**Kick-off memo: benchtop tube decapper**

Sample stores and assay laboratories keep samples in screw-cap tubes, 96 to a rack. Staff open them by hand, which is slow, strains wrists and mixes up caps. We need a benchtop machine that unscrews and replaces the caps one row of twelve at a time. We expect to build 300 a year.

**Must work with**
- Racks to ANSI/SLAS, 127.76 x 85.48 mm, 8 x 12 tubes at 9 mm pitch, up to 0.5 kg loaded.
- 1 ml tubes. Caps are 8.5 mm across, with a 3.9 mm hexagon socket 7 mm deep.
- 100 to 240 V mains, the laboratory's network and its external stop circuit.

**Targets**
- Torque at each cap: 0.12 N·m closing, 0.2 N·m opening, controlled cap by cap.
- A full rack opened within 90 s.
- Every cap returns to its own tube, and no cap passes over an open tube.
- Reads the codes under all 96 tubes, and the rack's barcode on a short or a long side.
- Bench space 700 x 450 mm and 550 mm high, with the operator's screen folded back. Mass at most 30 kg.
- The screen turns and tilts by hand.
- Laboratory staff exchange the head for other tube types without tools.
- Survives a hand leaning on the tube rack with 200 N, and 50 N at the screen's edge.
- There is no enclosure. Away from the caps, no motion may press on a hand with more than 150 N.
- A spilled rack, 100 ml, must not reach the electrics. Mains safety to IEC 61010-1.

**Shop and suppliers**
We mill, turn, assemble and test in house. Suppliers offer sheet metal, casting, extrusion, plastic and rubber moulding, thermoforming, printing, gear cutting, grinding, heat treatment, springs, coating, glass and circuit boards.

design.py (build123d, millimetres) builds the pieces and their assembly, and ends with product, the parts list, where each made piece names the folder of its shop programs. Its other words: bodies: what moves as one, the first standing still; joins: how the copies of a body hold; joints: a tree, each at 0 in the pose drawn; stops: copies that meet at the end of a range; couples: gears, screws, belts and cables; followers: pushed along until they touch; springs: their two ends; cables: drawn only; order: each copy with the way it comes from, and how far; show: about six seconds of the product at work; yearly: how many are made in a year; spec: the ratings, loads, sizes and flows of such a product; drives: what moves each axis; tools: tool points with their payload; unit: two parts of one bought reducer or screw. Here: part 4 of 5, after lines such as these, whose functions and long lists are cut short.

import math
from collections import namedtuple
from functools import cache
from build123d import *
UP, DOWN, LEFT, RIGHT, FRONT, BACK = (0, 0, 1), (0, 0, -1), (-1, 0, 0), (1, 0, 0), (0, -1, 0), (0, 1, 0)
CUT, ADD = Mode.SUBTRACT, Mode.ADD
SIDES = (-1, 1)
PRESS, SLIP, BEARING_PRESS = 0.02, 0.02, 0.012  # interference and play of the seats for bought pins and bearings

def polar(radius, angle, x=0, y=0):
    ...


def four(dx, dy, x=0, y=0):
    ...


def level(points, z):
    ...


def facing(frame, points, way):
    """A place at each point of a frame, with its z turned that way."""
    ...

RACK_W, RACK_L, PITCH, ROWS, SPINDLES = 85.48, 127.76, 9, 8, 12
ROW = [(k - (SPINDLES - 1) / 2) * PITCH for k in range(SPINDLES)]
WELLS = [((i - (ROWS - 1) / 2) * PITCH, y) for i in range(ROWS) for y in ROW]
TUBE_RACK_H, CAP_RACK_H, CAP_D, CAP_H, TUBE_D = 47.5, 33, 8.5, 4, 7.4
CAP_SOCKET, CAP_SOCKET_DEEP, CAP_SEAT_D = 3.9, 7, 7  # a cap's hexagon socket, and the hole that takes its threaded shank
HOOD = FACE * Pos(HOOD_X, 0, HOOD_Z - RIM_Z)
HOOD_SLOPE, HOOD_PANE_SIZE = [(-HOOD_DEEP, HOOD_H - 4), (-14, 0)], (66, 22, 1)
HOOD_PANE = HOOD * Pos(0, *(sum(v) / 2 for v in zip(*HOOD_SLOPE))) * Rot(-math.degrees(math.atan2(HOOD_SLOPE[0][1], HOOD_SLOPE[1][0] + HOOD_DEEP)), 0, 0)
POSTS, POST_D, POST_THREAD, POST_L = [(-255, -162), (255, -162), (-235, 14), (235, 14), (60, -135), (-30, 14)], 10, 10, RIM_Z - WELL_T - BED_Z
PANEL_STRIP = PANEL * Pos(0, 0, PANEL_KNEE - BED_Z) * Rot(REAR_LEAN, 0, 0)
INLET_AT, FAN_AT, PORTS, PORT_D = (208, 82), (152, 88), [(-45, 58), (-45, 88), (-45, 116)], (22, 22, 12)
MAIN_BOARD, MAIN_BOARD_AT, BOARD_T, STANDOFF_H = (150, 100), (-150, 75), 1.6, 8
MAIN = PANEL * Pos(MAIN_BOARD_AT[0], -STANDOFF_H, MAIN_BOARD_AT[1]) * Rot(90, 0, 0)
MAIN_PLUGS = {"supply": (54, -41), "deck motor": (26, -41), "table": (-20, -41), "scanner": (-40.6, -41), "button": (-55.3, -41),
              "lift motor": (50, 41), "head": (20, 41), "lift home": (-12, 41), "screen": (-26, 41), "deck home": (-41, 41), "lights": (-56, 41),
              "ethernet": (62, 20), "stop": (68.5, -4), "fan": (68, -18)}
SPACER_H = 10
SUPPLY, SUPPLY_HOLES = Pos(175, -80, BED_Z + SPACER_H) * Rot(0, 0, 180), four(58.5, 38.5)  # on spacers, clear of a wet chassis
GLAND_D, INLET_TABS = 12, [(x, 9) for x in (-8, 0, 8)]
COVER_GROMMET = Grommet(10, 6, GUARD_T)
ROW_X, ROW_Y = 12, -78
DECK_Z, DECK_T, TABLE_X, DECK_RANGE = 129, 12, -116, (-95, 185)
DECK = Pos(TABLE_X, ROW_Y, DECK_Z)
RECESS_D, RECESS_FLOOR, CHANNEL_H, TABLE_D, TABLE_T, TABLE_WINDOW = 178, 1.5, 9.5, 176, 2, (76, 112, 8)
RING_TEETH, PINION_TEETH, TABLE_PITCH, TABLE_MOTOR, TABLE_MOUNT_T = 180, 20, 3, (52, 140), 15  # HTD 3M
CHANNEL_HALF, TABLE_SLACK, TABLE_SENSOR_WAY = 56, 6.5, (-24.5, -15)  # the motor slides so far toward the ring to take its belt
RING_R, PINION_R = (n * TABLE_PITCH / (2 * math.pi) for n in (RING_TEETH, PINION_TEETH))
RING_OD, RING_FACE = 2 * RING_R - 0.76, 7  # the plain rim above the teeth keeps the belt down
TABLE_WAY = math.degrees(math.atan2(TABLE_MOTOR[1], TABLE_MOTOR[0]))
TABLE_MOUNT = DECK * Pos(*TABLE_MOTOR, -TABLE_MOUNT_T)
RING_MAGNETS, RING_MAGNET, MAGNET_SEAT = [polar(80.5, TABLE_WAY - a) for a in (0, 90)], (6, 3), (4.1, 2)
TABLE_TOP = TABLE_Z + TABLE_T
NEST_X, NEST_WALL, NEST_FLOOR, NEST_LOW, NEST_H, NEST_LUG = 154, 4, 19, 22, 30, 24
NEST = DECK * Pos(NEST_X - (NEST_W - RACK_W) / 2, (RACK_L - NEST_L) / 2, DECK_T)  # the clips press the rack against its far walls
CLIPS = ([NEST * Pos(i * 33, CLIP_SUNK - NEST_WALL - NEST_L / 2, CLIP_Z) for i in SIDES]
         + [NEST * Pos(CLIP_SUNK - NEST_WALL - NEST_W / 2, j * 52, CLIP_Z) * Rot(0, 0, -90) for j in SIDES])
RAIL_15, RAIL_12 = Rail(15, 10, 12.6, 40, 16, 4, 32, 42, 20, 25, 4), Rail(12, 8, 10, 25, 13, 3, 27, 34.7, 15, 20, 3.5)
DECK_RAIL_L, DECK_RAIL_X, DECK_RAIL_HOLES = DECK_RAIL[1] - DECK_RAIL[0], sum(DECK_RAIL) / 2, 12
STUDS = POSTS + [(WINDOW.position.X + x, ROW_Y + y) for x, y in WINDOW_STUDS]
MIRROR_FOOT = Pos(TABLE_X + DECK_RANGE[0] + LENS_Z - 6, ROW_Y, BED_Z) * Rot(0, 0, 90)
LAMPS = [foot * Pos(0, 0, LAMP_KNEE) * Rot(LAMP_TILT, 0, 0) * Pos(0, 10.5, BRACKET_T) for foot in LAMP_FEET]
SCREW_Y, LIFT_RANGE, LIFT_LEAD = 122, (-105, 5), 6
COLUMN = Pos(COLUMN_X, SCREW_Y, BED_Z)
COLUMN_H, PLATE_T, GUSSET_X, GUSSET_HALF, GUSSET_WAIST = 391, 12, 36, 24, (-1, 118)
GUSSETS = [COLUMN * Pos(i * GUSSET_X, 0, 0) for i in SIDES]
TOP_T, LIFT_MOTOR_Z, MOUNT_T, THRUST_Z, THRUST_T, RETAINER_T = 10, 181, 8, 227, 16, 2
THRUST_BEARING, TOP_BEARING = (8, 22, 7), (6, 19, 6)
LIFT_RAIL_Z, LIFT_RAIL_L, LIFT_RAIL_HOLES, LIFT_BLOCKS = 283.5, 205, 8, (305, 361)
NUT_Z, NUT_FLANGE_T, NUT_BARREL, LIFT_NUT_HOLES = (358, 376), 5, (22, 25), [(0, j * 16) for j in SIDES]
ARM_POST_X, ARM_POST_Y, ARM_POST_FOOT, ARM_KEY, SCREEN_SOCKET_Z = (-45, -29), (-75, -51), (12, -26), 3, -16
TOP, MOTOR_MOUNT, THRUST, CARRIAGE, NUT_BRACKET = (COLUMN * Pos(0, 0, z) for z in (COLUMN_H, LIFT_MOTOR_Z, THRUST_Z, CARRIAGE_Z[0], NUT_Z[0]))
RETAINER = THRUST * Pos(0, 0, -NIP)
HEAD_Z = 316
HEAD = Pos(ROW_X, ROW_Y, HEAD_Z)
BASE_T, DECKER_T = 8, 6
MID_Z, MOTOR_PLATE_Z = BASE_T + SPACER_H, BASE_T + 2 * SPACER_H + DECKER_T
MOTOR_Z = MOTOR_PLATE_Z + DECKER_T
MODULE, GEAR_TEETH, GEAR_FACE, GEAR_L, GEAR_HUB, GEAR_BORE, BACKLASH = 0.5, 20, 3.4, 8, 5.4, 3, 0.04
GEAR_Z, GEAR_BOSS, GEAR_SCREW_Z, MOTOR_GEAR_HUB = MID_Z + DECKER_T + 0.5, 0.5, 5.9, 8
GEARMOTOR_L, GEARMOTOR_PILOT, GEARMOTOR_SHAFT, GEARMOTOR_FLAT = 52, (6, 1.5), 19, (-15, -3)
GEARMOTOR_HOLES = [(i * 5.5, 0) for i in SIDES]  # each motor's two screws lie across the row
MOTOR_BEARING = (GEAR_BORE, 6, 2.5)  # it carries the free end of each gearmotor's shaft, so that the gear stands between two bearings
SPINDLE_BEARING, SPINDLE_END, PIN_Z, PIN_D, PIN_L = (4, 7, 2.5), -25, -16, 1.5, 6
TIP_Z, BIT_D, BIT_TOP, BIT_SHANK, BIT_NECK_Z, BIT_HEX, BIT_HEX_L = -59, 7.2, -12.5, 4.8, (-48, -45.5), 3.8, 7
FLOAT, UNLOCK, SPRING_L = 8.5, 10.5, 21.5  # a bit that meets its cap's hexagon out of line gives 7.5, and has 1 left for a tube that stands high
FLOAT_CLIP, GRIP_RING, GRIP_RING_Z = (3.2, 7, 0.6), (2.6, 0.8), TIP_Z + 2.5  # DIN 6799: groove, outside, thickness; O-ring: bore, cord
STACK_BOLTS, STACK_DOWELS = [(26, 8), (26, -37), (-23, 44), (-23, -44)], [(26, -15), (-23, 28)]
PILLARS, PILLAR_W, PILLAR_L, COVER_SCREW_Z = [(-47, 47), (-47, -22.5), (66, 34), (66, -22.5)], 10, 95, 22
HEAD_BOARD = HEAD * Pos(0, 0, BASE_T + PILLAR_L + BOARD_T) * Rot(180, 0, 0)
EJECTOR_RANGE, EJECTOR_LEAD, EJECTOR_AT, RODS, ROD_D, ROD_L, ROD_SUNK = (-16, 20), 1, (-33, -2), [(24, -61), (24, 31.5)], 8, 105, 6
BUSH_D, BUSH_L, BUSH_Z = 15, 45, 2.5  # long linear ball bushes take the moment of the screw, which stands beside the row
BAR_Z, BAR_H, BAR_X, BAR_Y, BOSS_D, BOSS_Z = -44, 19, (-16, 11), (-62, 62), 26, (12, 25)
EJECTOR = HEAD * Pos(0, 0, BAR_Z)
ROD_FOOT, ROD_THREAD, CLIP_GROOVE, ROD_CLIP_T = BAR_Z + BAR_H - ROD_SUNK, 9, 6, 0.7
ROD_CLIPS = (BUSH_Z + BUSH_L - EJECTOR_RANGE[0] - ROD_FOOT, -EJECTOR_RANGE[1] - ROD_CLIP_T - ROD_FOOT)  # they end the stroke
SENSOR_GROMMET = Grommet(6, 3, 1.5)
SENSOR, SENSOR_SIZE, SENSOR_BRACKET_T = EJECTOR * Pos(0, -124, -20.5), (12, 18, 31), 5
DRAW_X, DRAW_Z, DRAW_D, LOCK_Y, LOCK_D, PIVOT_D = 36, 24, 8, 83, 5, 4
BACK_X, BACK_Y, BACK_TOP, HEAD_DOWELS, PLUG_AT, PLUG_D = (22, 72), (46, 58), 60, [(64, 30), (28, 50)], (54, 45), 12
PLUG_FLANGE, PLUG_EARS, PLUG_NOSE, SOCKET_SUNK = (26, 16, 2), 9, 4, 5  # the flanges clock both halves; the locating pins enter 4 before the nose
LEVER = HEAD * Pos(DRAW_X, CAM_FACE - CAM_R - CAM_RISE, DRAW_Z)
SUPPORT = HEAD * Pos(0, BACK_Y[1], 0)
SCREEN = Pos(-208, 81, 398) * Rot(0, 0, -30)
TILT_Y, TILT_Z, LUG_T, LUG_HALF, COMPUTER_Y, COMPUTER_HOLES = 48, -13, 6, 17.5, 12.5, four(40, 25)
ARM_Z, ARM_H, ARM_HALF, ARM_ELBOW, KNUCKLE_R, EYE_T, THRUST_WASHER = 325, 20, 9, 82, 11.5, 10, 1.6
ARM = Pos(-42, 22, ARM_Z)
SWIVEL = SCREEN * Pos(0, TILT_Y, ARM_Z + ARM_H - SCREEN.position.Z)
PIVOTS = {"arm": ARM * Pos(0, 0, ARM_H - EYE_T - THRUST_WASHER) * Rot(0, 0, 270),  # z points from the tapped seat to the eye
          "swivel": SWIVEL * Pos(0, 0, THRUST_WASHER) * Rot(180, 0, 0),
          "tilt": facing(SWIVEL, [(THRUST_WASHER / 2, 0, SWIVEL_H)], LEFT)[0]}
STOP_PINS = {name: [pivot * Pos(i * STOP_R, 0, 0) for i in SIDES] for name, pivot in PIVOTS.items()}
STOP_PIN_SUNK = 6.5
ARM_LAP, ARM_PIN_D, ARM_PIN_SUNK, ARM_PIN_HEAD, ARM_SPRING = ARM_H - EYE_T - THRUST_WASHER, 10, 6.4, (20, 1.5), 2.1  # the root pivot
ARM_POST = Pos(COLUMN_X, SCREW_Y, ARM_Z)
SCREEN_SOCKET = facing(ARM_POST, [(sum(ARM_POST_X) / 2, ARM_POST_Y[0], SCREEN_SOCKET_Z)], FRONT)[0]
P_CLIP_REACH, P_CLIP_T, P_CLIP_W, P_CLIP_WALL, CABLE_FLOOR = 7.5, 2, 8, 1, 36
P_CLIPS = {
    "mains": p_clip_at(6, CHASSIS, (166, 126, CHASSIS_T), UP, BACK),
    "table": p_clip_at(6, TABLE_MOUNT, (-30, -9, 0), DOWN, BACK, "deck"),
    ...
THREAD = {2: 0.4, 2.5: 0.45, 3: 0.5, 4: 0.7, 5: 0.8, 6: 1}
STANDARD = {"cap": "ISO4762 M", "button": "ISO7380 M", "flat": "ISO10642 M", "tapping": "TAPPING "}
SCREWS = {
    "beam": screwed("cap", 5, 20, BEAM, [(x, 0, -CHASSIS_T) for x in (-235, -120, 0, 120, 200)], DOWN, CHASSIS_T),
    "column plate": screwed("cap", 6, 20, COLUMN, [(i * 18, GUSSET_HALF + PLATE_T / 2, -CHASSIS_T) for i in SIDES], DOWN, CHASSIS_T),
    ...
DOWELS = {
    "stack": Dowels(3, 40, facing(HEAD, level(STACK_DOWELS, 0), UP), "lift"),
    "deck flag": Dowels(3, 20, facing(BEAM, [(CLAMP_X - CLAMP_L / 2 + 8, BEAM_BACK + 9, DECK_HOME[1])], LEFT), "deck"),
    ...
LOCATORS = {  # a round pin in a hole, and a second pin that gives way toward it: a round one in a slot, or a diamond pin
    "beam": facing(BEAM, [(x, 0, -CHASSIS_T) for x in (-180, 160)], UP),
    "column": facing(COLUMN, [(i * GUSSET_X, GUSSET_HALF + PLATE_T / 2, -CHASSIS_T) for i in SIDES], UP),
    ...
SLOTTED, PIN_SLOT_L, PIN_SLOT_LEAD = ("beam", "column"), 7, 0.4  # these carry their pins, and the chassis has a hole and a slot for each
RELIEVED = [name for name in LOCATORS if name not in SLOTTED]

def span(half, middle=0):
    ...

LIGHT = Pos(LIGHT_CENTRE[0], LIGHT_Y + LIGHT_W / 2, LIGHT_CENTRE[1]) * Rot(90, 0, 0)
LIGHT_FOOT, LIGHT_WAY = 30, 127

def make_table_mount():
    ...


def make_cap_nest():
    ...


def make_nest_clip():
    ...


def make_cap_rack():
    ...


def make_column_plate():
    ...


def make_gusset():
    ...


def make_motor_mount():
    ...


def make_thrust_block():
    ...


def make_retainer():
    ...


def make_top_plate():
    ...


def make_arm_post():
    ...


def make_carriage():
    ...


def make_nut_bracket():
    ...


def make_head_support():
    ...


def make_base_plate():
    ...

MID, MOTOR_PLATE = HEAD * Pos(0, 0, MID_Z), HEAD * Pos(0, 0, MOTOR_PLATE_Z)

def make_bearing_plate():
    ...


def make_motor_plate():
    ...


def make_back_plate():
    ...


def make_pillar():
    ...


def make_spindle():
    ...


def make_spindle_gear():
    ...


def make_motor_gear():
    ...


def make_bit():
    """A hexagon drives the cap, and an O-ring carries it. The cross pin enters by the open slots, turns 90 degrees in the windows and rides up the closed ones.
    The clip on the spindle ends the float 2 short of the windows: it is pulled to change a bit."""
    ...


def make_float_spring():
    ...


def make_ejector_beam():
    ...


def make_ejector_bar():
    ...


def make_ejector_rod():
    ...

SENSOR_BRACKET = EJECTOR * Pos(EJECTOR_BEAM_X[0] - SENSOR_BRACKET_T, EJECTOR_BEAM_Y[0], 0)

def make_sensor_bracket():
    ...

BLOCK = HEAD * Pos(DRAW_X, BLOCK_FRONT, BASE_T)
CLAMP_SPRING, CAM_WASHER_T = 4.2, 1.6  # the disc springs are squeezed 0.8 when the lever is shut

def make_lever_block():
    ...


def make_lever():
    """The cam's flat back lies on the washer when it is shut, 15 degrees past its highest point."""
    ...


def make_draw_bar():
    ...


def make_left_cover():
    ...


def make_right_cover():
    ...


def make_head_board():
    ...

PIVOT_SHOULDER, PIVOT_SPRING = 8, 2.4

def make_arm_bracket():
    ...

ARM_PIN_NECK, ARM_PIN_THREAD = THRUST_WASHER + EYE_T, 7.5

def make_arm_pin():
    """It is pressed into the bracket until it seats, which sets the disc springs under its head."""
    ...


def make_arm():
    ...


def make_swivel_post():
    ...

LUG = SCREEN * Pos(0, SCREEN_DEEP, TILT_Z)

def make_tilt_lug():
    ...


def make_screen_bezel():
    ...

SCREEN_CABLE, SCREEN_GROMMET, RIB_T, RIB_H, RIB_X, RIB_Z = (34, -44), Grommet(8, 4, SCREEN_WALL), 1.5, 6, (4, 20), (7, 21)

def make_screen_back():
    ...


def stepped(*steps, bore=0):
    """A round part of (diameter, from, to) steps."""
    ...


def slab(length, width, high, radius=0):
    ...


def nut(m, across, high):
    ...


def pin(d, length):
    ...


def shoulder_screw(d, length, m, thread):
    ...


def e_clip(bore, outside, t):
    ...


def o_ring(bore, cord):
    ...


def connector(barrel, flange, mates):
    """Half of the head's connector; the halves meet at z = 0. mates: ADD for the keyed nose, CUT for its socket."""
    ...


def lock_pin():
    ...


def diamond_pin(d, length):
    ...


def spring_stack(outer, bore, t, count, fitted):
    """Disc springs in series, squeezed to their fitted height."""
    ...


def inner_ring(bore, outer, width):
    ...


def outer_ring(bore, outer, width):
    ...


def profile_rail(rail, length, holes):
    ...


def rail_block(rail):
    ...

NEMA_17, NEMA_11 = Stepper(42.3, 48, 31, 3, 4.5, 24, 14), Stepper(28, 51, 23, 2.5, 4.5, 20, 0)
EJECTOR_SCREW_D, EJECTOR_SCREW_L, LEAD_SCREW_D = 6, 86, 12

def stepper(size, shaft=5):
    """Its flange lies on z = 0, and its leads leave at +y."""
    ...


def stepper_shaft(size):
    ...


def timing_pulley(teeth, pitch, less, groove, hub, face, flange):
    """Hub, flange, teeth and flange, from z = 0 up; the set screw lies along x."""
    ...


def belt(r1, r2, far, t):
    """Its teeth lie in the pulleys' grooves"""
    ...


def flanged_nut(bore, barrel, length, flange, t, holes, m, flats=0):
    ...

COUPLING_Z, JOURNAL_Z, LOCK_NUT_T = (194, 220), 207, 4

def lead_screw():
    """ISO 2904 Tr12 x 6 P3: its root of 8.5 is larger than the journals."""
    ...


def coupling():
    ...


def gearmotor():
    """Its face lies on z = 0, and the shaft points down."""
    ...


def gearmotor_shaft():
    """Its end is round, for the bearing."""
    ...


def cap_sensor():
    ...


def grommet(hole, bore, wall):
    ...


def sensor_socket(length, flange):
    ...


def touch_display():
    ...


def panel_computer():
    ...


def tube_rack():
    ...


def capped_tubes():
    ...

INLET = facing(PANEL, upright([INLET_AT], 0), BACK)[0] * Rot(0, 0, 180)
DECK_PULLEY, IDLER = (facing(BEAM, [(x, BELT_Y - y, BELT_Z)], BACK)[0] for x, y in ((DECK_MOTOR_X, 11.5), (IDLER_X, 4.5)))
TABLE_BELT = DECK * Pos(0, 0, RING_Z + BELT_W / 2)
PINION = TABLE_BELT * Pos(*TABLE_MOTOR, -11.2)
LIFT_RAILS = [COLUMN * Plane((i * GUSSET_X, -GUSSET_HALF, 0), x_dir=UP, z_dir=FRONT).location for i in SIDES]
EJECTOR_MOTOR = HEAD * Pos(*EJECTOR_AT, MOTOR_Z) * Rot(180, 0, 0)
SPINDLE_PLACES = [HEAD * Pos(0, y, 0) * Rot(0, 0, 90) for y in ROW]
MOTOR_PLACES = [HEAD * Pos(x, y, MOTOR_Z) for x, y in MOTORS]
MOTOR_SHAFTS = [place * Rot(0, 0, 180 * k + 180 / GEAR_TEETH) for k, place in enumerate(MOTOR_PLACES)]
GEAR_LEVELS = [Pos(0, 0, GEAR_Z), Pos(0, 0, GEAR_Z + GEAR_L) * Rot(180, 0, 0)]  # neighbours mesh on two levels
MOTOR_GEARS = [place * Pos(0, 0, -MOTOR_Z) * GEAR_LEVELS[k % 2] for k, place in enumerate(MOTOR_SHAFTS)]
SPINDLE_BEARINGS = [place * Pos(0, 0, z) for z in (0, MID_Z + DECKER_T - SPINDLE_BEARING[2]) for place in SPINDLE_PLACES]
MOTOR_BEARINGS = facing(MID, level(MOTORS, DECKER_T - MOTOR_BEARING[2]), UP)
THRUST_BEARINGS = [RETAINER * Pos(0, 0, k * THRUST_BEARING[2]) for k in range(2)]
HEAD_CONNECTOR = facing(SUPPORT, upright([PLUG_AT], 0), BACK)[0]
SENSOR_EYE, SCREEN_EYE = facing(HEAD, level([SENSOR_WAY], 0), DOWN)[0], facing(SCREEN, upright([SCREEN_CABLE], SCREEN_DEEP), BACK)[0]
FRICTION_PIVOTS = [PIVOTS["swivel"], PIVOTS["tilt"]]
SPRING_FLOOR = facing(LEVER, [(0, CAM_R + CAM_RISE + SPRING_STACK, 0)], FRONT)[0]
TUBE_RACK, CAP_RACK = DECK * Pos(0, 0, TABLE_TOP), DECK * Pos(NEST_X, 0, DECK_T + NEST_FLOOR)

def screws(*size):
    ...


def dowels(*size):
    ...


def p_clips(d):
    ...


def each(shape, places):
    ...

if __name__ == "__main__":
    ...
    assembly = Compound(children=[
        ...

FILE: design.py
        DECK * Rot(0, 0, TABLE_WAY) * Pos(RECESS_D / 2 + 1.5, 0, CHANNEL_H - 4) * slab(8, 12, 4),  # Table sensor-1
        TABLE_MOUNT * make_table_mount(),  # Table mount-1
        TABLE_MOUNT * stepper(NEMA_17),  # Table motor-1
        TABLE_MOUNT * stepper_shaft(NEMA_17),  # Table motor shaft-1
        PINION * timing_pulley(PINION_TEETH, TABLE_PITCH, 0.38, 1.9, 7, 6.4, 21.5),  # Table pinion-1
        TABLE_BELT * belt(RING_OD / 2, PINION_R - 0.38, TABLE_MOTOR, 1.2),  # Table belt-1
        NEST * make_cap_nest(),  # Cap nest-1
        *each(make_nest_clip(), CLIPS),  # Nest clip
        CAP_RACK * make_cap_rack(),  # Cap rack-1
        TUBE_RACK * tube_rack(),  # Tube rack-1
        TUBE_RACK * capped_tubes(),  # Capped tubes-1
        COLUMN * make_column_plate(),  # Column plate-1
        *each(make_gusset(), GUSSETS),  # Gusset
        MOTOR_MOUNT * make_motor_mount(),  # Motor mount-1
        COLUMN * coupling(),  # Coupling-1
        THRUST * make_thrust_block(),  # Thrust block-1
        RETAINER * make_retainer(),  # Retainer-1
        *each(inner_ring(*THRUST_BEARING), THRUST_BEARINGS),  # Thrust bearing inner
        *each(outer_ring(*THRUST_BEARING), THRUST_BEARINGS),  # Thrust bearing outer
        COLUMN * lead_screw(),  # Lead screw-1
        RETAINER * Pos(0, 0, -LOCK_NUT_T) * nut(8, 13, LOCK_NUT_T),  # Lock nut-1
        NUT_BRACKET * Rot(180, 0, 0) * flanged_nut(LEAD_SCREW_D, *NUT_BARREL, 42, NUT_FLANGE_T, LIFT_NUT_HOLES, 4, NUT_BARREL[0] + 0.4),  # Lift nut-1
        TOP * make_top_plate(),  # Top plate-1
        TOP * inner_ring(*TOP_BEARING),  # Top bearing inner-1
        TOP * outer_ring(*TOP_BEARING),  # Top bearing outer-1
        *each(profile_rail(RAIL_12, LIFT_RAIL_L, LIFT_RAIL_HOLES), [place * Pos(LIFT_RAIL_Z, 0, 0) for place in LIFT_RAILS]),  # Lift rail
        *each(rail_block(RAIL_12), [place * Pos(z, 0, 0) for place in LIFT_RAILS for z in LIFT_BLOCKS]),  # Lift block
        CARRIAGE * make_carriage(),  # Carriage-1
        NUT_BRACKET * make_nut_bracket(),  # Nut bracket-1
        SUPPORT * make_head_support(),  # Head support-1
        HEAD_CONNECTOR * connector((0, 20), SOCKET_SUNK - PLUG_FLANGE[2], CUT),  # Head socket-1
        facing(HEAD, [(BACK_X[1], LOCK_Y, DRAW_Z)], RIGHT)[0] * lock_pin(),  # Lock pin-1
        HEAD * make_base_plate(),  # Base plate-1
        SENSOR_EYE * grommet(*SENSOR_GROMMET),  # Sensor grommet-1
        MID * make_bearing_plate(),  # Bearing plate-1
        MOTOR_PLATE * make_motor_plate(),  # Motor plate-1
        *each(stepped((6, 0, SPACER_H), bore=3.2), facing(HEAD, level(STACK_BOLTS, BASE_T) + level(STACK_BOLTS, MID_Z + DECKER_T), UP) + facing(SUPPLY, level(SUPPLY_HOLES, -SPACER_H), UP)),  # Spacer
        HEAD * make_back_plate(),  # Back plate-1
        HEAD_CONNECTOR * connector((BACK_Y[0] - BACK_Y[1], 0), BACK_Y[0] - BACK_Y[1] - PLUG_FLANGE[2], ADD),  # Head plug-1
        *each(make_pillar(), facing(HEAD, level(PILLARS, BASE_T), UP)),  # Pillar
        HEAD_BOARD * make_head_board(),  # Head board-1
        *each(inner_ring(*SPINDLE_BEARING), SPINDLE_BEARINGS),  # Spindle bearing inner
        *each(outer_ring(*SPINDLE_BEARING), SPINDLE_BEARINGS),  # Spindle bearing outer
        *each(make_spindle(), SPINDLE_PLACES),  # Spindle
        *each(make_float_spring(), [place * Pos(0, 0, SPINDLE_END - SPRING_L) for place in SPINDLE_PLACES]),  # Float spring
        *each(make_bit(), SPINDLE_PLACES),  # Bit
        *each(o_ring(*GRIP_RING), [place * Pos(0, 0, GRIP_RING_Z) for place in SPINDLE_PLACES]),  # Grip ring
        *each(e_clip(*FLOAT_CLIP), facing(HEAD, [(0, y, BIT_TOP + FLOAT) for y in ROW], UP)),  # Float clip
        *each(pin(PIN_D, PIN_L), [facing(place, [(0, -PIN_L / 2, PIN_Z)], BACK)[0] for place in SPINDLE_PLACES]),  # Cross pin
        *each(gearmotor(), MOTOR_PLACES),  # Spindle motor
        *each(gearmotor_shaft(), MOTOR_SHAFTS),  # Spindle motor shaft
        *each(inner_ring(*MOTOR_BEARING), MOTOR_BEARINGS),  # Motor bearing inner
        *each(outer_ring(*MOTOR_BEARING), MOTOR_BEARINGS),  # Motor bearing outer
        *each(make_spindle_gear(), [HEAD * Pos(0, y, 0) * GEAR_LEVELS[k % 2] for k, y in enumerate(ROW)]),  # Spindle gear
        *each(make_motor_gear(), MOTOR_GEARS),  # Motor gear
        *each(stepped((2, -3, 0)), [facing(place, [(GEAR_BORE / 2 + 2.49, 0, GEAR_SCREW_Z)], RIGHT)[0] for place in MOTOR_GEARS]),  # Gear screw
        EJECTOR_MOTOR * stepper(NEMA_11, EJECTOR_SCREW_D),  # Ejector motor-1
        EJECTOR_MOTOR * stepped((EJECTOR_SCREW_D, -7.9, EJECTOR_SCREW_L)),  # Ejector screw-1
        EJECTOR * Pos(*EJECTOR_AT, BOSS_Z[1]) * flanged_nut(EJECTOR_SCREW_D, 10, 10, 22, 3, [(0, j * 8) for j in SIDES], 2.5),  # Ejector nut-1
        *each(stepped((BUSH_D, 0, BUSH_L), bore=ROD_D + SLIP), facing(HEAD, level(RODS, BUSH_Z), UP)),  # Rod bush
        EJECTOR * make_ejector_bar(),  # Ejector bar-1
        EJECTOR * make_ejector_beam(),  # Ejector beam-1
        *each(make_ejector_rod(), facing(EJECTOR, level(RODS, BAR_H - ROD_SUNK), UP)),  # Ejector rod
        *each(e_clip(CLIP_GROOVE, 12.3, ROD_CLIP_T), facing(HEAD, [(*p, ROD_FOOT + z) for z in ROD_CLIPS for p in RODS], UP)),  # Rod clip
        SENSOR_BRACKET * make_sensor_bracket(),  # Sensor bracket-1
        SENSOR * cap_sensor(),  # Cap sensor-1
        BLOCK * make_lever_block(),  # Lever block-1
        LEVER * make_lever(),  # Lever-1
        facing(LEVER, [(0, 0, 0)], BACK)[0] * make_draw_bar(),  # Draw bar-1
        facing(LEVER, [(-8, 0, 0)], RIGHT)[0] * pin(PIVOT_D, 16),  # Lever pin-1
        SPRING_FLOOR * spring_stack(16, 8.2, 0.9, 4, CLAMP_SPRING),  # Clamp spring-1
        SPRING_FLOOR * Pos(0, 0, CLAMP_SPRING) * stepped((16, 0, CAM_WASHER_T), bore=8.4),  # Cam washer-1
        HEAD * make_left_cover(),  # Left head cover-1
        HEAD * make_right_cover(),  # Right head cover-1
        ARM_POST * make_arm_post(),  # Arm post-1
        SCREEN_SOCKET * sensor_socket(ARM_POST_FOOT[0], 15),  # Screen socket-1
        SCREEN_SOCKET * stepped((8, -5.5, 2.5), (11, 2.5, 16)),  # Screen plug-1
        ARM * make_arm_bracket(),  # Arm bracket-1
        ARM * make_arm(),  # Arm-1
        PIVOTS["arm"] * stepped((13.2, 0, THRUST_WASHER), bore=ARM_PIN_D + 0.2),  # Arm washer-1
        PIVOTS["arm"] * Pos(0, 0, ARM_PIN_NECK - ARM_SPRING) * spring_stack(ARM_PIN_HEAD[0], ARM_PIN_D + 0.2, 0.8, 2, ARM_SPRING),  # Arm spring-1
        PIVOTS["arm"] * make_arm_pin(),  # Arm pin-1
        SWIVEL * make_swivel_post(),  # Swivel post-1
        LUG * make_tilt_lug(),  # Tilt lug-1
        *each(stepped((12, 0, THRUST_WASHER), bore=6.4), FRICTION_PIVOTS),  # Friction washer
        *each(spring_stack(12.5, 6.2, 0.7, 3, PIVOT_SPRING), [place * Pos(0, 0, PIVOT_SHOULDER - PIVOT_SPRING) for place in FRICTION_PIVOTS]),  # Pivot spring
        *each(shoulder_screw(6, PIVOT_SHOULDER, 5, 8), FRICTION_PIVOTS),  # Pivot screw
        *each(pin(3, 10), [place * Pos(0, 0, -STOP_PIN_SUNK) for places in STOP_PINS.values() for place in places]),  # Stop pin
        SCREEN * make_screen_bezel(),  # Screen bezel-1
        SCREEN * make_screen_back(),  # Screen back-1
        SCREEN * touch_display(),  # Touch display-1

        SCREEN * panel_computer(),  # Panel computer-1
        SCREEN_EYE * grommet(*SCREEN_GROMMET),  # Grommet-1
        *p_clips(3),  # Cable clip 3
        *p_clips(4),  # Cable clip 4
        *p_clips(6),  # Cable clip 6
        *screws("button", 2.5, 6),  # Button screw 2.5x6
        *screws("button", 3, 6),  # Button screw 3x6
        *screws("button", 3, 10),  # Button screw 3x10
        *screws("button", 4, 8),  # Button screw 4x8
        *screws("button", 4, 16),  # Button screw 4x16
        *screws("cap", 2, 6),  # Cap screw 2x6
        *screws("cap", 2.5, 6),  # Cap screw 2.5x6
        *screws("cap", 2.5, 10),  # Cap screw 2.5x10
        *screws("cap", 3, 6),  # Cap screw 3x6
        *screws("cap", 3, 8),  # Cap screw 3x8
        *screws("cap", 3, 10),  # Cap screw 3x10
        *screws("cap", 3, 12),  # Cap screw 3x12
        *screws("cap", 3, 16),  # Cap screw 3x16
        *screws("cap", 3, 20),  # Cap screw 3x20
        *screws("cap", 3, 30),  # Cap screw 3x30
        *screws("cap", 3, 40),  # Cap screw 3x40
        *screws("cap", 4, 16),  # Cap screw 4x16
        *screws("cap", 4, 20),  # Cap screw 4x20
        *screws("cap", 4, 40),  # Cap screw 4x40
        *screws("cap", 5, 16),  # Cap screw 5x16
        *screws("cap", 5, 20),  # Cap screw 5x20
        *screws("cap", 6, 20),  # Cap screw 6x20
        *screws("flat", 3, 8),  # Flat screw 3x8
        *screws("flat", 3, 16),  # Flat screw 3x16
        *screws("flat", 4, 16),  # Flat screw 4x16
        *screws("flat", 5, 16),  # Flat screw 5x16
        *screws("tapping", 2.9, 13),  # Tapping screw 2.9x13
        *dowels(3, 10),  # Dowel 3x10
        *dowels(3, 16),  # Dowel 3x16
        *dowels(3, 20),  # Dowel 3x20
        *dowels(3, 40),  # Dowel 3x40
        *each(pin(5, 16), [pair[0] for pair in LOCATORS.values()] + [LOCATORS[name][1] for name in SLOTTED]),  # Locating pin
        *each(diamond_pin(5, 16), [LOCATORS[name][1] for name in RELIEVED]),  # Diamond pin
    ])


# ================================================================ product
YEARLY = 300
BLACK, WHITE, BARE, STEEL, NYLON = "#17181b anodised aluminium", "#f2f1ee paint", "aluminium", "stainless steel", "#1b1b1d plastic"
AL_PLATE, AL_SHEET, STAINLESS, ACETAL = "aluminium 6061-T6", "aluminium 5052-H32", "stainless steel 303", "acetal (POM)"
MADE = [
    ("ABS V0", WHITE, "Upper shell", "Tub", "Left head cover", "Right head cover"),
    ("ABS V0", "#232428 plastic", "Screen bezel", "Screen back"),
    ("PA12", "#101012 paint", "Hood"),
    ("acrylic", "#35e06a plastic", "Light guide"),
    (AL_SHEET, "#0c0c0e paint", "Well cover"),
    (AL_SHEET, WHITE, "Spill lip"),
    (ACETAL, "#f2f1ee plastic", "Trough"),
    (AL_SHEET, BLACK, "Turntable", "Window frame", "Mirror bracket", "Camera bracket", "Lamp bracket", "Rear panel"),
    (AL_SHEET, BARE, "Clamp ring", "Retainer"),
    (AL_PLATE, BARE, "Chassis", "Cover post", "Roller post", "Tensioner", "Belt clamp", "Table mount", "Ring pulley", "Cap nest", "Pillar"),
    (AL_PLATE, BLACK, "Rail beam", "Deck", "Column plate", "Gusset", "Motor mount", "Thrust block", "Top plate", "Arm post", "Carriage", "Nut bracket", "Head support",
     "Base plate", "Bearing plate", "Motor plate", "Back plate", "Ejector beam", "Ejector bar", "Sensor bracket", "Lever block", "Arm", "Swivel post", "Tilt lug"),
    ("aluminium 7075-T6", BLACK, "Lever", "Arm bracket"),
    (ACETAL, NYLON, "Corner guide", "Cap rack"),
    (ACETAL, "#b59a6c plastic", "Roller"),
    (STAINLESS, STEEL, "Spindle", "Draw bar"),
    ("stainless steel 420", STEEL, "Bit"),
    ("hardened shaft steel", "ground steel", "Ejector rod"),
    ("steel C45", "blackened steel", "Arm pin"),
    ("steel C45", "steel", "Spindle gear", "Motor gear"),
    ("stainless spring steel 301", STEEL, "Nest clip"),
    ("stainless steel 304", STEEL, "Float spring"),
    ("FR4", "black plastic", "Main board", "Head board"),
    (AL_SHEET, BARE, "Inlet cover", "Supply cover"),
]


def tapped(m, points, z0, z1, male=False, pitch=None):
    return [{"male": male, "d": m, "pitch": pitch or THREAD[m], "from": [x, y, z0], "to": [x, y, z1]} for x, y in points]


def male(m, z0, z1, pitch=None):
    return tapped(m, [(0, 0)], z0, z1, True, pitch)


def female(m, z0, z1, pitch=None):
    return tapped(m, [(0, 0)], z0, z1, False, pitch)


def bought(name, material, finish, grams, threads=(), **more):
    return {"bought": name, "material": material, "finish": finish, "grams": grams, **({"threads": list(threads)} if threads else {}), **more}


def bearing(name, catalogue, grams):
    return {f"{name} bearing {ring}": bought(catalogue, "bearing steel", "ground steel", round(grams * share, 2)) for ring, share in (("inner", 0.25), ("outer", 0.75))}


def motor(name, shaft, catalogue, size, grams, threads=()):
    return {name: bought(catalogue, "laminated steel", "black paint", grams, tapped(size.m, four(size.pitch / 2, size.pitch / 2), 0, -size.deep)),
            shaft: bought(catalogue, STAINLESS, "ground steel", 20 if threads else 4.3, threads)}


def guide(name, rail, length, grams):
    catalogue = f"profile rail and carriages miniature {rail.w}, {length:g} long, with wiper seals"
    return {f"{name} rail": bought(catalogue, "bearing steel", "ground steel", grams[0]),
            f"{name} block": bought(catalogue, "bearing steel", "ground steel", grams[1], tapped(3, four(rail.dx / 2, rail.dy / 2), rail.top, rail.top - rail.deep))}


SET_SCREW = [{"male": False, "d": 3, "pitch": 0.5, "from": [2.5, 0, 3.5], "to": [8, 0, 3.5]}]
LIFT_UNIT, EJECTOR_UNIT = "lead screw Tr12 x 6 P3, ends machined, with a plain collar and an anti-backlash flange nut 22 x 30", "lead screw stepper motor 11 x 51, Tr6 x 1, 0.67 A, 120 N"
GEARMOTOR = "planetary gear motor 16 mm, 24 V 0.3 A, 50:1, 200 rpm, 0.25 N m, with encoder, shaft 3 x 19 with a flat"
GLAND = "nylon cable gland M12 x 1.5 with locknut, for a 6 mm cable"
BOUGHT = {
    **{f"{s.head.capitalize()} screw {s.m}x{s.length}": {"bought": f"{STANDARD[s.head]}{s.m}x{s.length}", "finish": STEEL} for s in SCREWS.values()},
    **{f"Dowel {s.d}x{s.length}": {"bought": f"ISO2338 {s.d}x{s.length}"} for s in DOWELS.values()},
    **{f"Cable clip {c.d}": bought(f"nylon P-clip for a {c.d} mm cable, {P_CLIP_W} wide, M3", "pa66", NYLON, 0.4) for c in P_CLIPS.values()},
    **{name: bought("push-in rubber grommet, hole {} mm, grips a {} mm cable, {} mm panel".format(*size), "rubber", "black rubber", grams, flexible=True)
       for name, size, grams in (("Grommet", SCREEN_GROMMET, 0.5), ("Cover grommet", COVER_GROMMET, 0.5), ("Sensor grommet", SENSOR_GROMMET, 0.3))},
    "Cable gland": bought(GLAND, "pa6", "light grey plastic", 3.9, male(GLAND_D, 0, -7, 1.5)), "Gland nut": bought(GLAND, "pa6", "light grey plastic", 1, female(GLAND_D, 0, 5, 1.5)),
    "Locating pin": bought("hardened dowel pin 5 m6 x 16, steel, ISO 8734", "hardened steel, 60 HRC", "ground steel", 2.4),
    "Diamond pin": bought("diamond locating dowel pin, shank 5 m6 x 16, hardened and ground", "hardened steel, 60 HRC", "ground steel", 1.9),
    "Stop pin": bought("hardened dowel pin 3 m6 x 10, steel, ISO 8734", "hardened steel, 60 HRC", "ground steel", 0.55),
    "Flush stud": {"bought": "STUD M4x10", "finish": "blackened steel"}, "Nut M4": {"bought": "ISO4032 M4"}, "Lock nut": {"bought": "ISO4035 M8"},
    "Clinch nut": {"bought": "CLINCH M3"}, "Standoff": {"bought": f"STANDOFF M3x{STANDOFF_H}"}, "Set screw": {"bought": "ISO4026 M3x5"}, "Gear screw": {"bought": "ISO4026 M2x3"},
    "Table magnet": {"bought": "MAGNET {}x{}".format(*RING_MAGNET)}, "Float clip": {"bought": f"DIN6799 {FLOAT_CLIP[0]}"}, "Grip ring": {"bought": "ORING {}x{}".format(*GRIP_RING)},
    "Magnet": {"bought": "MAGNET 4x2"}, "Rod clip": {"bought": f"DIN6799 {CLIP_GROOVE}"}, "Friction washer": {"bought": "NYLON M6"}, "Cam washer": {"bought": "ISO7089 M8"},
    "Cross pin": bought(f"slotted spring pin ISO 8752 {PIN_D} x {PIN_L}", "spring steel", STEEL, 0.06), "Lever pin": {"bought": f"ISO2338 {PIVOT_D}x16"},
    "Foot": bought("rubber foot with stud 20 x 8, M6 x 18", "steel", "#9a9a98 rubber", 10, male(6, 0, 18)),
    "Deck buffer": bought("stop buffer 15 x 15 for side load, steel core 10 with stud M4 x 8, bonded sleeve of polyurethane 90 Shore A", "steel", "black rubber", 12, male(4, 0, -8)),
    "Lift buffer": bought("polyurethane buffer 10 x 10, 95 Shore A, with stud M4 x 8", "polyurethane rubber", "black rubber", 2, male(4, 0, -8)),
    "Spacer": bought("aluminium round spacer M3 x 10, plain, outside 6", "aluminium", BARE, 0.6),
    "Roller spacer": bought("spacer sleeve 5 x 8 x 3", "steel", "steel", 0.7),
    "Roller screw": bought("shoulder screw 5 x 8, M4", "alloy steel 12.9", "blackened steel", 3, male(4, 0, -8)),
    "Idler screw": bought("shoulder screw 5 x 10, M4", "alloy steel 12.9", "blackened steel", 3.3, male(4, 0, -8)),
    "Pivot screw": bought("shoulder screw 6 x 8, M5", "alloy steel 12.9", "blackened steel", 5, male(5, 0, -8)),
    "Pivot spring": bought("pre-stacked disc springs DIN 2093 A, 12.5 x 6.2 x 0.7, 3 in series, free length 3, 600 N as fitted", "spring steel 51CrV4", "blackened steel", 1.5),
    "Arm spring": bought("pre-stacked disc springs DIN 2093 B, 20 x 10.2 x 0.8, 2 in series, free length 2.7, 600 N as fitted", "spring steel 51CrV4", "blackened steel", 2.9),
    "Arm washer": bought("nylon thrust washer 10.2 x 13.2 x 1.6", "pa66", NYLON, 0.1),
    "Well seal": bought("self-adhesive silicone foam profile 5 x 5, closed-cell, extra soft, one edge chamfered", "foam", "#f2f1ee rubber", 5, flexible=True),
    "Clamp spring": bought("pre-stacked disc springs DIN 2093 A, 16 x 8.2 x 0.9, 4 in series, free length 5, 780 N as fitted", "spring steel 51CrV4", "blackened steel", 4.2),
    "Lock pin": bought("detent pin 5 x 50 with knob and spring ball, stainless", "stainless steel 304", STEEL, 16),
    "Rod bush": bought("linear ball bush 8 x 15 x 45, long, 431 N", "bearing steel", "ground steel", 31),
    **bearing("Roller", "BEARING 625", 5), **bearing("Top", "BEARING 626", 8), **bearing("Thrust", "angular contact ball bearing 708, 8 x 22 x 7", 12),
    **bearing("Spindle", "ball bearing MR74ZZ, 4 x 7 x 2.5, shielded, stainless", 0.4), **bearing("Motor", "ball bearing MR63ZZ, 3 x 6 x 2.5, shielded, stainless", 0.28),
    **bearing("Table", "thin section bearing 139.7 x 152.4 x 6.35, four-point, sealed", 110),
    **guide("Deck", RAIL_15, DECK_RAIL_L, (480, 59)), **guide("Lift", RAIL_12, LIFT_RAIL_L, (133, 34)),
    **motor("Axis motor", "Axis motor shaft", "NEMA stepper motor 17 with encoder, 42 x 48, D shaft 5, 2 A, 0.55 N m", NEMA_17, 400),
    **motor("Table motor", "Table motor shaft", "NEMA stepper motor 17 with encoder and index, 42 x 48, D shaft 5, 2 A, 0.55 N m", NEMA_17, 400),
    **motor("Ejector motor", "Ejector screw", EJECTOR_UNIT, NEMA_11, 185, male(EJECTOR_SCREW_D, 3, EJECTOR_SCREW_L, EJECTOR_LEAD)),
    "Ejector nut": bought(EJECTOR_UNIT, ACETAL, NYLON, 2, female(EJECTOR_SCREW_D, -10, 3, EJECTOR_LEAD)),
    "Lead screw": bought(LIFT_UNIT, "stainless steel 304", "rolled steel", 125,
                         male(LEAD_SCREW_D, THRUST_Z + THRUST_T, COLUMN_H - 1, LIFT_LEAD) + male(8, COUPLING_Z[1] + 1, THRUST_Z + 1, 1.25)),
    "Lift nut": bought(LIFT_UNIT, "bronze", "brass", 85, female(LEAD_SCREW_D, -NUT_BARREL[1], NUT_FLANGE_T, LIFT_LEAD)),
    "Coupling": bought("beam coupling 20 x 26 with clamp hubs, bores 5 and 6", "aluminium", BARE, 18),
    "Spindle motor": bought(GEARMOTOR, "steel", "steel", 42, tapped(2, GEARMOTOR_HOLES, 0, 4)),
    "Spindle motor shaft": bought(GEARMOTOR, "steel", "ground steel", 1.3),
    "Deck pulley": bought("timing pulley GT2, 20 teeth, 6 mm belt, bore 5, one set screw", "aluminium", BARE, 6, SET_SCREW),
    "Idler": bought("idler pulley GT2, 20 teeth, with two ball bearings, bore 5", "aluminium", BARE, 5),
    "Table pinion": bought("timing pulley HTD 3M, 20 teeth, 6 mm belt, bore 5, one set screw", "aluminium", BARE, 9, SET_SCREW),
    "Deck belt": bought("timing belt GT2, 6 wide, endless, 946 long, steel cords", "rubber", "black rubber", 8, flexible=True),
    "Table belt": bought("timing belt HTD 3M, 6 wide, endless, 639 long", "rubber", "black rubber", 9, flexible=True),
    "Belt plate": bought("toothed clamp plate for GT2 belt, 40 x 16", "aluminium", BARE, 8),
    "Home sensor": bought("slotted optical sensor 5 mm, 5-24 V, 15 mA, open collector", "pc", NYLON, 3),
    "Table sensor": bought("Hall switch 3 mT, 5-24 V, 8 mA, open collector", "pa6", NYLON, 1),
    "Cap sensor": bought("laser distance sensor 24 V 0.7 W, class 1, NPN open collector", "abs", "#d8361a plastic", 14),
    "Side code scanner": bought("barcode reader module 5 V 1.5 W", "pc", NYLON, 8),
    "Camera": bought("USB 3 camera 10 megapixel with lens, 5 V 2.5 W", "aluminium", "black paint", 130, tapped(3, [(i * 10, 0) for i in SIDES], 0, 5)),
    "Mirror": bought("front surface mirror 130 x 104 x 3", "glass", "chrome", 101),
    "Window": bought("tinted anti-reflection glass 96 x 124 x 3", "glass", "#14161a plastic", 89),
    "Hood pane": bought("tinted anti-reflection glass {} x {} x {}".format(*HOOD_PANE_SIZE), "glass", "#14161a plastic", 3.6),
    "Light bar": bought("self-adhesive LED bar 24 V 1.5 W", "aluminium", "white plastic", 6),
    "Status lamp": bought("self-adhesive LED module, green, 24 V 0.3 W", "pc", "#35e06a plastic", 1),
    "Button": bought("panel push button 19 mm, momentary, 1 NO and 1 positive-opening NC contact, with light ring, 24 V 2 A", "stainless steel 304", STEEL, 25, male(19, 0, -16, 1)),
    "Button nut": bought("panel nut M19 x 1", "brass", "nickel", 4, female(19, 0, 3, 1)),
    "Power supply": bought("enclosed power supply 24 V 150 W, 6.5 A, 159 x 97 x 30", "aluminium", BARE, 480, tapped(3, SUPPLY_HOLES, 0, 2.5)),
    "Mains inlet": bought("IEC appliance inlet C14 with filter, two-pole switch and fuse T2A, 250 V", "pa6", NYLON, 45),
    "Earth terminal": bought("crimp ring terminal M4, 1.5 mm2", "copper", "tin", 1),
    "Earth washer": bought("toothed lock washer M4, DIN 6797 A, 4.3 x 8 x 0.5", "spring steel", "zinc steel", 0.1),
    "Fan": bought("axial fan 60 x 60 x 25, 24 V 2 W, tapped M4", "pbt", NYLON, 64, tapped(4, four(25, 25), 0, 25)),
    "Ethernet socket": bought("RJ45 bulkhead socket M22", "pa6", NYLON, 14, male(PORT_D[0], 0, -20, 1)),
    "USB socket": bought("USB 3 bulkhead socket M22", "pa6", NYLON, 14, male(PORT_D[1], 0, -20, 1)),
    "Stop socket": bought("M8 sensor socket, bulkhead thread M12 x 1, for the external stop loop, 24 V", "brass", "nickel", 12, male(PORT_D[2], 0, -20, 1) + female(8, 2.5, -7, 1)),
    "Stop plug": bought("M8 bridging plug", "brass", "nickel", 5, male(8, 2.5, -5.5, 1)),
    "Socket nut M22": bought("panel nut M22 x 1", "pa6", NYLON, 1, female(PORT_D[0], 0, 3, 1)),
    "Socket nut M12": bought("panel nut M12 x 1", "brass", "nickel", 2, female(PORT_D[2], 0, 3, 1)),
    "Head plug": bought("blind-mate circular plug 12 mm with two-hole flange, floating insert, 6 pins, keyed, 5 A", "brass", "nickel", 11),
    "Head socket": bought("blind-mate circular socket 12 mm with two-hole flange, 6 pins, keyed, 5 A", "brass", "nickel", 12),
    "Screen socket": bought("M8 socket, 4 pins, keyed, with leads, bulkhead thread M12 x 1, 3 A", "brass", "nickel", 8, male(PORT_D[2], 0, -ARM_POST_FOOT[0], 1) + female(8, 2.5, -7, 1)),
    "Screen plug": bought("M8 angled cable plug, 4 pins, keyed, 3 A", "brass", NYLON, 6, male(8, 2.5, -5.5, 1)),
    "Touch display": bought("touch display 8 inch, 5 V 3 W", "glass", "#15191f plastic", 290,
                            [{"male": False, "d": 2.5, "pitch": 0.45, "from": [x, COMPUTER_Y, z], "to": [x, COMPUTER_Y - 5, z]} for x, z in COMPUTER_HOLES]),
    "Panel computer": bought("single-board computer with heat sink, 24 V 5 W", "FR4", "green plastic", 70),
    "Tube rack": bought("96-tube rack, ANSI/SLAS footprint, with keyed wells", "PP", "#f4f4f2 plastic", 70, prop=True),
    "Capped tubes": bought("96 screw-cap tubes 1 ml, caps with a 3.9 hexagon socket", "PP", "#6cc51c plastic", 140, prop=True),
}
PIECES = {name: {"folder": name.lower().replace(" ", "_"), "material": material, "finish": finish} for material, finish, *names in MADE for name in names}
PIECES["Nest clip"]["flexible"] = True


def run(name, *numbers):
    """The names of copies, numbered as range() would from 1."""
    first, last, *step = numbers if len(numbers) > 1 else (1, *numbers)
    return [f"{name}-{k}" for k in range(first, last + 1, *step)]


def flat(items):
    return [name if name[-1].isdigit() and "-" in name or name[0] == "@" else f"{name}-1" for item in items for name in ([item] if isinstance(item, str) else item)]


def numbered(table, label, copies=lambda s: len(s.places)):
    """The names of the copies in each set of a table of screws, dowels or clips."""
    count, names = {}, {}
    for group, s in table.items():
        before = count.get(label(s), 0)
        count[label(s)] = before + copies(s)
        names[group] = run(label(s), before + 1, count[label(s)])
    return names


BOLTS = numbered(SCREWS, lambda s: f"{s.head.capitalize()} screw {s.m}x{s.length}")
HOLDERS = numbered(P_CLIPS, lambda c: f"Cable clip {c.d}", lambda c: 1)
SECOND_PINS = {**{name: f"Locating pin-{k}" for k, name in enumerate(SLOTTED, len(LOCATORS) + 1)}, **{name: f"Diamond pin-{k}" for k, name in enumerate(RELIEVED, 1)}}
PINS = {**numbered(DOWELS, lambda s: f"Dowel {s.d}x{s.length}"), **{name: [f"Locating pin-{k}", SECOND_PINS[name]] for k, name in enumerate(LOCATORS, 1)},
        **{f"{name} stop": run("Stop pin", 2 * k - 1, 2 * k) for k, name in enumerate(STOP_PINS, 1)}}


def body(name, *items):
    return flat([*items, *(copies[g] for table, copies in ((SCREWS, BOLTS), (DOWELS, PINS), (P_CLIPS, HOLDERS)) for g, s in table.items() if s.body == name)])


def at(place, x=0, y=0, z=0):
    return [round(v, 3) for v in (place * Pos(x, y, z)).position]


def way(place, axis=UP):
    return [round(v, 6) for v in (place * Pos(axis)).position - place.position]


def joint(name, kind, on, place, axis=UP, **more):
    return {"name": name, "type": kind, "on": on, "moves": name, "at": at(place), "axis": way(place, axis), **more}


def joins(how, host, *items):
    return [[name, flat([host])[0], how] for name in flat(items)]


def pairs(how, these, those):
    return [[a, b, how] for a, b in zip(flat(these), flat(those))]


def put(source, travel, *items, **more):
    return {"put": flat(items), "from": list(source), "travel": travel, **more}


def drive(*groups):
    return [put(way(SCREWS[g].places[0]), SCREWS[g].length + SCREWS[g].sunk + 2, BOLTS[g]) for g in groups]


def clip(*names):
    return [step for name in names for step in (put(way(P_CLIPS[name].place), 10, HOLDERS[name]), *drive(f"{name} clip"))]


def group(name, first, *steps):
    return {"group": name, "steps": [{"put": flat(first)}, *steps]}


def rings(name, *numbers):
    return [f"{name} bearing {ring}-{k}" for k in numbers or (1,) for ring in ("inner", "outer")]


def entries(k, outward):
    """The gland and the grommet of a mains cover."""
    return put(outward, 12, f"Cable gland-{k}", f"Cover grommet-{k}"), put([-v for v in outward], 10, f"Gland nut-{k}")


EACH = range(1, SPINDLES + 1)
EARTH_STUD = f"Flush stud-{len(STUDS) + 1}"
BEHIND_SCREEN, SCREEN_LEFT = way(SCREEN, BACK), way(SCREEN, LEFT)
ORDER = [
    group("deck motor", ["Axis motor", "Axis motor shaft"], put(BACK, 30, "Deck pulley"), put(way(DECK_PULLEY, RIGHT), 10, "Set screw")),
    group("clamp", ["Belt clamp"], put(LEFT, 12, PINS["deck flag"])),
    group("beam", ["Rail beam"], put(DOWN, 15, PINS["beam"]), put(UP, 20, "Deck rail"), *drive("deck rail"), put(RIGHT, 370, "Deck block-1"), put(RIGHT, 240, "Deck block-2"), put(UP, 25, run("Deck buffer", 2)),
          put(FRONT, 40, "@deck motor"), *drive("deck motor"), put(FRONT, 30, "Tensioner"), *drive("tensioner"), put(BACK, 15, "Idler"), put(BACK, 25, "Idler screw"),
          {"put": ["Deck belt-1"], "in_place": "wound"},  # it is laid over both pulleys and then tensioned
          put(BACK, 15, "Home sensor-1"), *drive("deck home")),
    group("well", ["Well cover"], put(UP, 15, run("Flush stud", len(STUDS))), put(UP, 10, "Spill lip"), put(DOWN, 15, "Window frame"), put(DOWN, 15, run("Nut M4", 4)),
          put(UP, 10, "Window"), put(DOWN, 15, run("Cover post", len(POSTS)))),
    *[group(f"lamp {k}", [f"Lamp bracket-{k}"], put(way(place), 10, f"Light bar-{k}")) for k, place in enumerate(LAMPS, 1)],
    group("mirror", ["Mirror bracket"], put(way(MIRROR_FOOT * Rot(45, 0, 0)), 20, "Mirror")),
    group("camera", ["Camera bracket"], put(LEFT, 20, "Camera"), *drive("camera")),
    group("inlet cover", ["Inlet cover"], put(FRONT, 10, run("Clinch nut", 9, 10)), *entries(1, DOWN)),
    group("supply cover", ["Supply cover"], *entries(2, BACK)),
    group("rear panel", ["Rear panel"], put(way(PANEL_STRIP, FRONT), 10, run("Clinch nut", 6)), put(FRONT, 10, run("Clinch nut", 7, 8)), put(BACK, 15, run("Standoff", 6), EARTH_STUD),
          put(FRONT, 12, "Earth washer-2"), put(FRONT, 12, "Earth terminal-2"), put(FRONT, 12, "Nut M4-5"),
          put(BACK, 30, "Mains inlet", "Ethernet socket", "USB socket", "Stop socket"), *drive("inlet"), put(FRONT, 25, run("Socket nut M22", 2), "Socket nut M12"),
          put(FRONT, 40, "@inlet cover"), *drive("inlet cover"), put(FRONT, 20, "Fan"), *drive("fan"), put(FRONT, 20, "Main board"), *drive("main board")),
    group("roller", ["Roller"], put(FRONT, 12, rings("Roller"))),
    group("roller post", ["Roller post"], put(FRONT, 10, "Roller spacer"), put(FRONT, 15, "@roller"), put(FRONT, 25, "Roller screw"), put(DOWN, 100, "Trough"), *drive("trough")),
    group("table motor", ["Table motor", "Table motor shaft"], put(UP, 25, "Table pinion"), put(RIGHT, 10, "Set screw-2"), put(UP, 30, "Table mount"), *drive("table motor"), *clip("table")),
    group("ring", ["Ring pulley"], put(DOWN, 12, rings("Table")), put(UP, 8, run("Table magnet", 2))),
    group("nest", ["Cap nest"], put(FRONT, 12, run("Nest clip", 2)), put(LEFT, 12, run("Nest clip", 3, 4)), *drive("front clips", "side clips")),
    group("deck", ["Deck"], put(DOWN, 15, "Table sensor", PINS["deck datum"]), put(UP, 15, PINS["nest"]), put(UP, 20, "@ring"), put(UP, 10, "Clamp ring"), *drive("clamp ring"),
          {"put": ["Table belt-1"], "in_place": "threaded"},  # round the ring from above, and its loop into the channel; the pinion then rises into the loop and draws it tight
          {"put": ["@table motor"], "path": [[round(v, 2) for v in (*polar(-TABLE_SLACK, TABLE_WAY), z)] for z in (0, -15)]}, *drive("table mount"),
          put(UP, 10, "Turntable"), put(UP, 15, run("Corner guide", 4)), *drive("guides"), put(UP, 20, "@nest"), *drive("nest")),
    group("lift motor", ["Axis motor-2", "Axis motor shaft-2"], put(UP, 30, "Motor mount"), *drive("lift motor"), put(UP, 20, "Coupling")),
    group("lead screw", ["Thrust block"], put(DOWN, 20, rings("Thrust", 2)), put(DOWN, 12, rings("Thrust", 1)), put(DOWN, 10, "Retainer"), *drive("retainer"),
          put(UP, 45, "Lead screw"), put(DOWN, 25, "Lock nut"), put(UP, 15, "Lift buffer-1")),
    group("nut", ["Nut bracket"], put(UP, 15, PINS["lift flag"]), put(DOWN, 30, "Lift nut"), *drive("lift nut")),
    group("carriage", ["Carriage"], put(FRONT, 15, PINS["support"]), put(BACK, 10, PINS["lift datum"])),
    group("support", ["Head support"], put(FRONT, 15, PINS["head"]), put(FRONT, 25, "Head socket"), *drive("head socket"), *clip("head")),
    group("top", ["Top plate"], put(DOWN, 12, rings("Top")), put(DOWN, 15, "Lift buffer-2"), put(DOWN, 15, "Arm post"), *drive("arm post"), put(FRONT, 20, "Screen socket"), *clip("head loop")),
    group("column", ["Column plate"], put(DOWN, 15, PINS["column"]), put(FRONT, 15, PINS["gusset"]), put(FRONT, 20, "Gusset-1"), *drive("left gusset"), put(RIGHT, 80, "@lift motor"),
          {"put": ["@lead screw"], "path": [[0, 0, 20], [80, 0, 20]]}, *drive("mounts left"), put(RIGHT, 20, "Gusset-2"), *drive("mounts right", "right gusset"),
          put(FRONT, 15, run("Lift rail", 2)), *drive("lift rails"), put(UP, 110, run("Lift block", 1, 3, 2)), put(UP, 55, run("Lift block", 2, 4, 2)), put(UP, 60, "@nut"),
          put(UP, 20, "Home sensor-2"), *drive("lift home"), put(FRONT, 25, "@carriage"), *drive("lift blocks", "nut bracket"),
          put(FRONT, 20, "@support"), *drive("support"), put(UP, 130, "@top"), *drive("top")),
    group("hood", ["Hood"], put(way(HOOD, BACK), 25, "Side code scanner"), put(way(HOOD_PANE, DOWN), 8, "Hood pane")),
    group("light", ["Light guide"], put(way(LIGHT * Rot(0, 0, LIGHT_WAY), LEFT), 10, "Status lamp")),
    group("shell", ["Upper shell"], put(DOWN, 70, "Well seal"), put(DOWN, 60, "@light"), put(UP, 35, "Button"), put(DOWN, 35, "Button nut"), put(FRONT, 20, "@hood"), *drive("hood")),
    group("screen back", ["Screen back"], put(BEHIND_SCREEN, 15, "Tilt lug"), *drive("tilt lug"), put(BEHIND_SCREEN, 10, "Grommet")),
    group("screen", ["Screen bezel"], put(BEHIND_SCREEN, 25, "Touch display"), put(BEHIND_SCREEN, 15, "Panel computer"), *drive("computer"), put(BEHIND_SCREEN, 20, "@screen back"),
          *drive("screen back")),
    group("swivel", ["Swivel post"], put(DOWN, 10, PINS["swivel stop"]), put(SCREEN_LEFT, 10, PINS["tilt stop"]), put(SCREEN_LEFT, 10, "Friction washer-2"),
          put(SCREEN_LEFT, 15, "@screen"), put(SCREEN_LEFT, 10, "Pivot spring-2"), put(SCREEN_LEFT, 25, "Pivot screw-2")),
    group("arm", ["Arm bracket"], put(UP, 10, PINS["arm stop"]), put(UP, 10, "Arm washer"), put(UP, 25, "Arm"), put(UP, 10, "Arm spring"), put(UP, 25, "Arm pin"), *drive("arm pin"),
          put(UP, 10, "Friction washer-1"), put(UP, 20, "@swivel"), put(DOWN, 20, "Pivot spring-1"), put(DOWN, 30, "Pivot screw-1"), *clip("arm", "forearm")),
    group("bearing plate", ["Bearing plate"], put(UP, 8, rings("Spindle", *(SPINDLES + k for k in EACH))), put(UP, 8, rings("Motor", *EACH))),
    group("motor plate", ["Motor plate"], put(UP, 20, run("Spindle motor", SPINDLES), run("Spindle motor shaft", SPINDLES)), *drive("spindle motors"),
          put(DOWN, 12, run("Motor gear", SPINDLES)), *[put(way(MOTOR_GEARS[k], RIGHT), 5, run("Gear screw", k + 1, SPINDLES, 2)) for k in range(2)],
          put(UP, 95, "Ejector motor", "Ejector screw"), *drive("ejector motor")),
    group("ejector", ["Ejector beam"], put(UP, 15, run("Ejector rod", 2)), *drive("rods"), put(UP, 8, "Magnet"), put(RIGHT, 12, run("Rod clip", 3, 4)), put(LEFT, 15, "Ejector bar"), *drive("bar front", "bar rear"),
          put(UP, 15, "Ejector nut"), *drive("ejector nut"), put(FRONT, 15, "Sensor bracket"), *drive("sensor bracket"), put(LEFT, 15, "Cap sensor"), *drive("cap sensor"), *clip("sensor")),
    group("lever", ["Lever"], put(BACK, 20, "Draw bar"), put(RIGHT, 20, "Lever pin"), put(BACK, 190, "Cam washer"), put(BACK, 190, "Clamp spring")),
    group("back plate", ["Back plate"], put(FRONT, 25, "Head plug"), *drive("head plug")),
    group("head", ["Base plate"], put(DOWN, 8, rings("Spindle", *EACH)), put(DOWN, 8, "Sensor grommet"), put(UP, 10, run("Rod bush", 2)), put(UP, 12, PINS["stack"]), put(UP, 10, run("Spacer", 4)),
          put(UP, 30, "@bearing plate"), put(DOWN, 40, run("Spindle", SPINDLES)), put(UP, 12, run("Spindle gear", 1, SPINDLES, 2)), put(UP, 12, run("Spindle gear", 2, SPINDLES, 2)),
          put(UP, 10, run("Spacer", 5, 8)), put(UP, 95, "@motor plate"), *drive("stack"), put(UP, 20, "@back plate"), put(UP, 20, "Lever block", run("Pillar", 4)),
          *drive("back plate", "lever block", "pillars"), put(DOWN, 10, run("Float spring", SPINDLES)), put(DOWN, 40, run("Bit", SPINDLES)),
          put(RIGHT, 10, run("Cross pin", SPINDLES)),  # the pins go in first, and a bit goes on by a push and a quarter turn
          put(RIGHT, 8, run("Float clip", SPINDLES)), put(DOWN, 6, run("Grip ring", SPINDLES)), put(DOWN, 110, "@ejector"), put(RIGHT, 12, run("Rod clip", 2)), *clip("sensor loop"),
          put(UP, 15, "Head board"), *drive("head board"),
          put(FRONT, 190, "@lever"), put(LEFT, 22, PINS["keeper"]), put(LEFT, 110, "Left head cover"), put(RIGHT, 70, "Right head cover"), *drive("left cover", "right cover")),
    {"put": ["Chassis-1"]}, *clip("mains", "table loop"), put(UP, 30, "@beam"), *drive("beam"),
    put(UP, 30, "@clamp"), put(BACK, 25, "Belt plate"), *drive("belt plate"),
    put(UP, 30, "@lamp 1"), put(UP, 30, "@lamp 2"), *drive("lamps"), put(UP, 60, "@mirror"), *drive("mirror"), put(UP, 30, "@camera"), *drive("camera foot"),
    put(UP, 10, run("Spacer", 9, 12)), put(UP, 30, "Power supply"), *drive("supply"), put(UP, 50, "@supply cover"), *drive("supply cover"),
    put(UP, 30, "@roller post"), *drive("roller post"), put(UP, 110, "@well"), *drive("posts"), put(UP, 80, "@deck"), *drive("deck blocks", "belt clamp"),
    put(UP, 130, "@column"), *drive("column plate", "gusset foot"), put(UP, 10, "Earth washer"), put(UP, 10, "Earth terminal"), *drive("earth"),
    put(BACK, 40, "@rear panel"), *drive("panel foot"), put(BACK, 20, "Stop plug"),
    put(UP, 380, "@shell"), *drive("shell"),  # its button, lamp and scanner are then plugged in from below, through the chassis
    put(DOWN, 70, "Tub"), *drive("tub"), put(DOWN, 25, run("Foot", 4)),
    put(FRONT, 200, "@arm"), *drive("arm bracket"), put(FRONT, 20, "Screen plug"), put(FRONT, 60, "@head"), put(RIGHT, 65, "Lock pin"),
    put(UP, 20, "Cap rack", "Tube rack"), put(UP, 55, "Capped tubes"),
]

BIT_IN_CAP, PRESSED, NOSE_IN_CAP, FINDING = CAP_SOCKET_DEEP - 0.5, 2, 1, 1 / 6  # a bit out of line stands on its nose cone, and drops in within a sixth of a turn
ENGAGED = DECK_Z + TABLE_TOP + TUBE_RACK_H + CAP_H - BIT_IN_CAP - HEAD_Z - TIP_Z  # the lift's value at which the bits sit in the caps
FIRST_TUBES, FIRST_SEATS = (ROW_X - TABLE_X - x - WELLS[0][0] for x in (0, NEST_X))  # the far row first: no cap passes over an open tube
CAP_THREAD, SEATED = 4, DECK_Z + DECK_T + NEST_FLOOR + CAP_RACK_H + CAP_H - BIT_IN_CAP - HEAD_Z - TIP_Z
ON_CAPS = TIP_Z + BIT_IN_CAP - BAR_Z  # the ejector's value at which its bar meets the caps


def spin(turns):
    return {f"spindle {k}": 360 * turns for k in EACH}


def floats(travel):
    return {f"bit {k}": travel for k in EACH}


def cable(d, *points, finish="black rubber"):
    """Points are (x, y, z) on the frame, or (body, point), or (body, point, direction); else the direction follows the neighbours."""
    points = [p if isinstance(p[0], str) else ("frame", p) for p in points]
    legs = [(Vector(b[1]) - Vector(a[1])).normalized() for a, b in zip(points, points[1:])]
    ways = [(a + b).normalized() for a, b in zip(legs[:1] + legs, legs + legs[-1:])]
    return {"d": d, "finish": finish, "through": [[p[0], list(p[1]), [round(v, 3) for v in (p[2] if p[2:] else w)]] for p, w in zip(points, ways)]}


def on(name, frame, *points):
    return [(name, at(frame, *p)) for p in points]


def main_plug(name):
    return on("frame", MAIN, *level([MAIN_PLUGS[name]], 22), *level([MAIN_PLUGS[name]], BOARD_T + 2))


def head_plug(x, y):
    return on("lift", HEAD, (x, y, BASE_T + PILLAR_L - 7), (x, y, BASE_T + PILLAR_L - 2))


def motor_lead(motor, plug):
    """Over the motors' ends, past the ejector's rod, and in a slack loop to its socket."""
    (x, y), top, side = motor, MOTOR_Z + GEARMOTOR_L, math.copysign(1, plug[0])
    clear = y + 7 * (abs(y - RODS[1][1]) < 5)
    loop = (plug[0] - 8 * side, (clear + 2 * plug[1]) / 3, top - 14)
    return cable(2.5, *on("lift", HEAD, (x, y, top), (x + 4 * side, y, top + 4), (21 * side, clear, top + 3), loop), *head_plug(*plug))


def clipped(name, side=1):
    """The cable's way through a clip."""
    c = P_CLIPS[name]
    return [(c.body, at(c.place, 0, side * y, c.d / 2 + P_CLIP_WALL), way(c.place, (0, side, 0))) for y in span(P_CLIP_W / 2)]


def straight(place, start, end, aside=0, body="frame"):
    """The cable's way through a gland or grommet."""
    return [(body, at(place, aside, 0, z), way(place, (0, 0, math.copysign(1, end - start)))) for z in (start, end)]


def inlet_tab(k):
    return "frame", at(INLET, *INLET_TABS[k], -32)
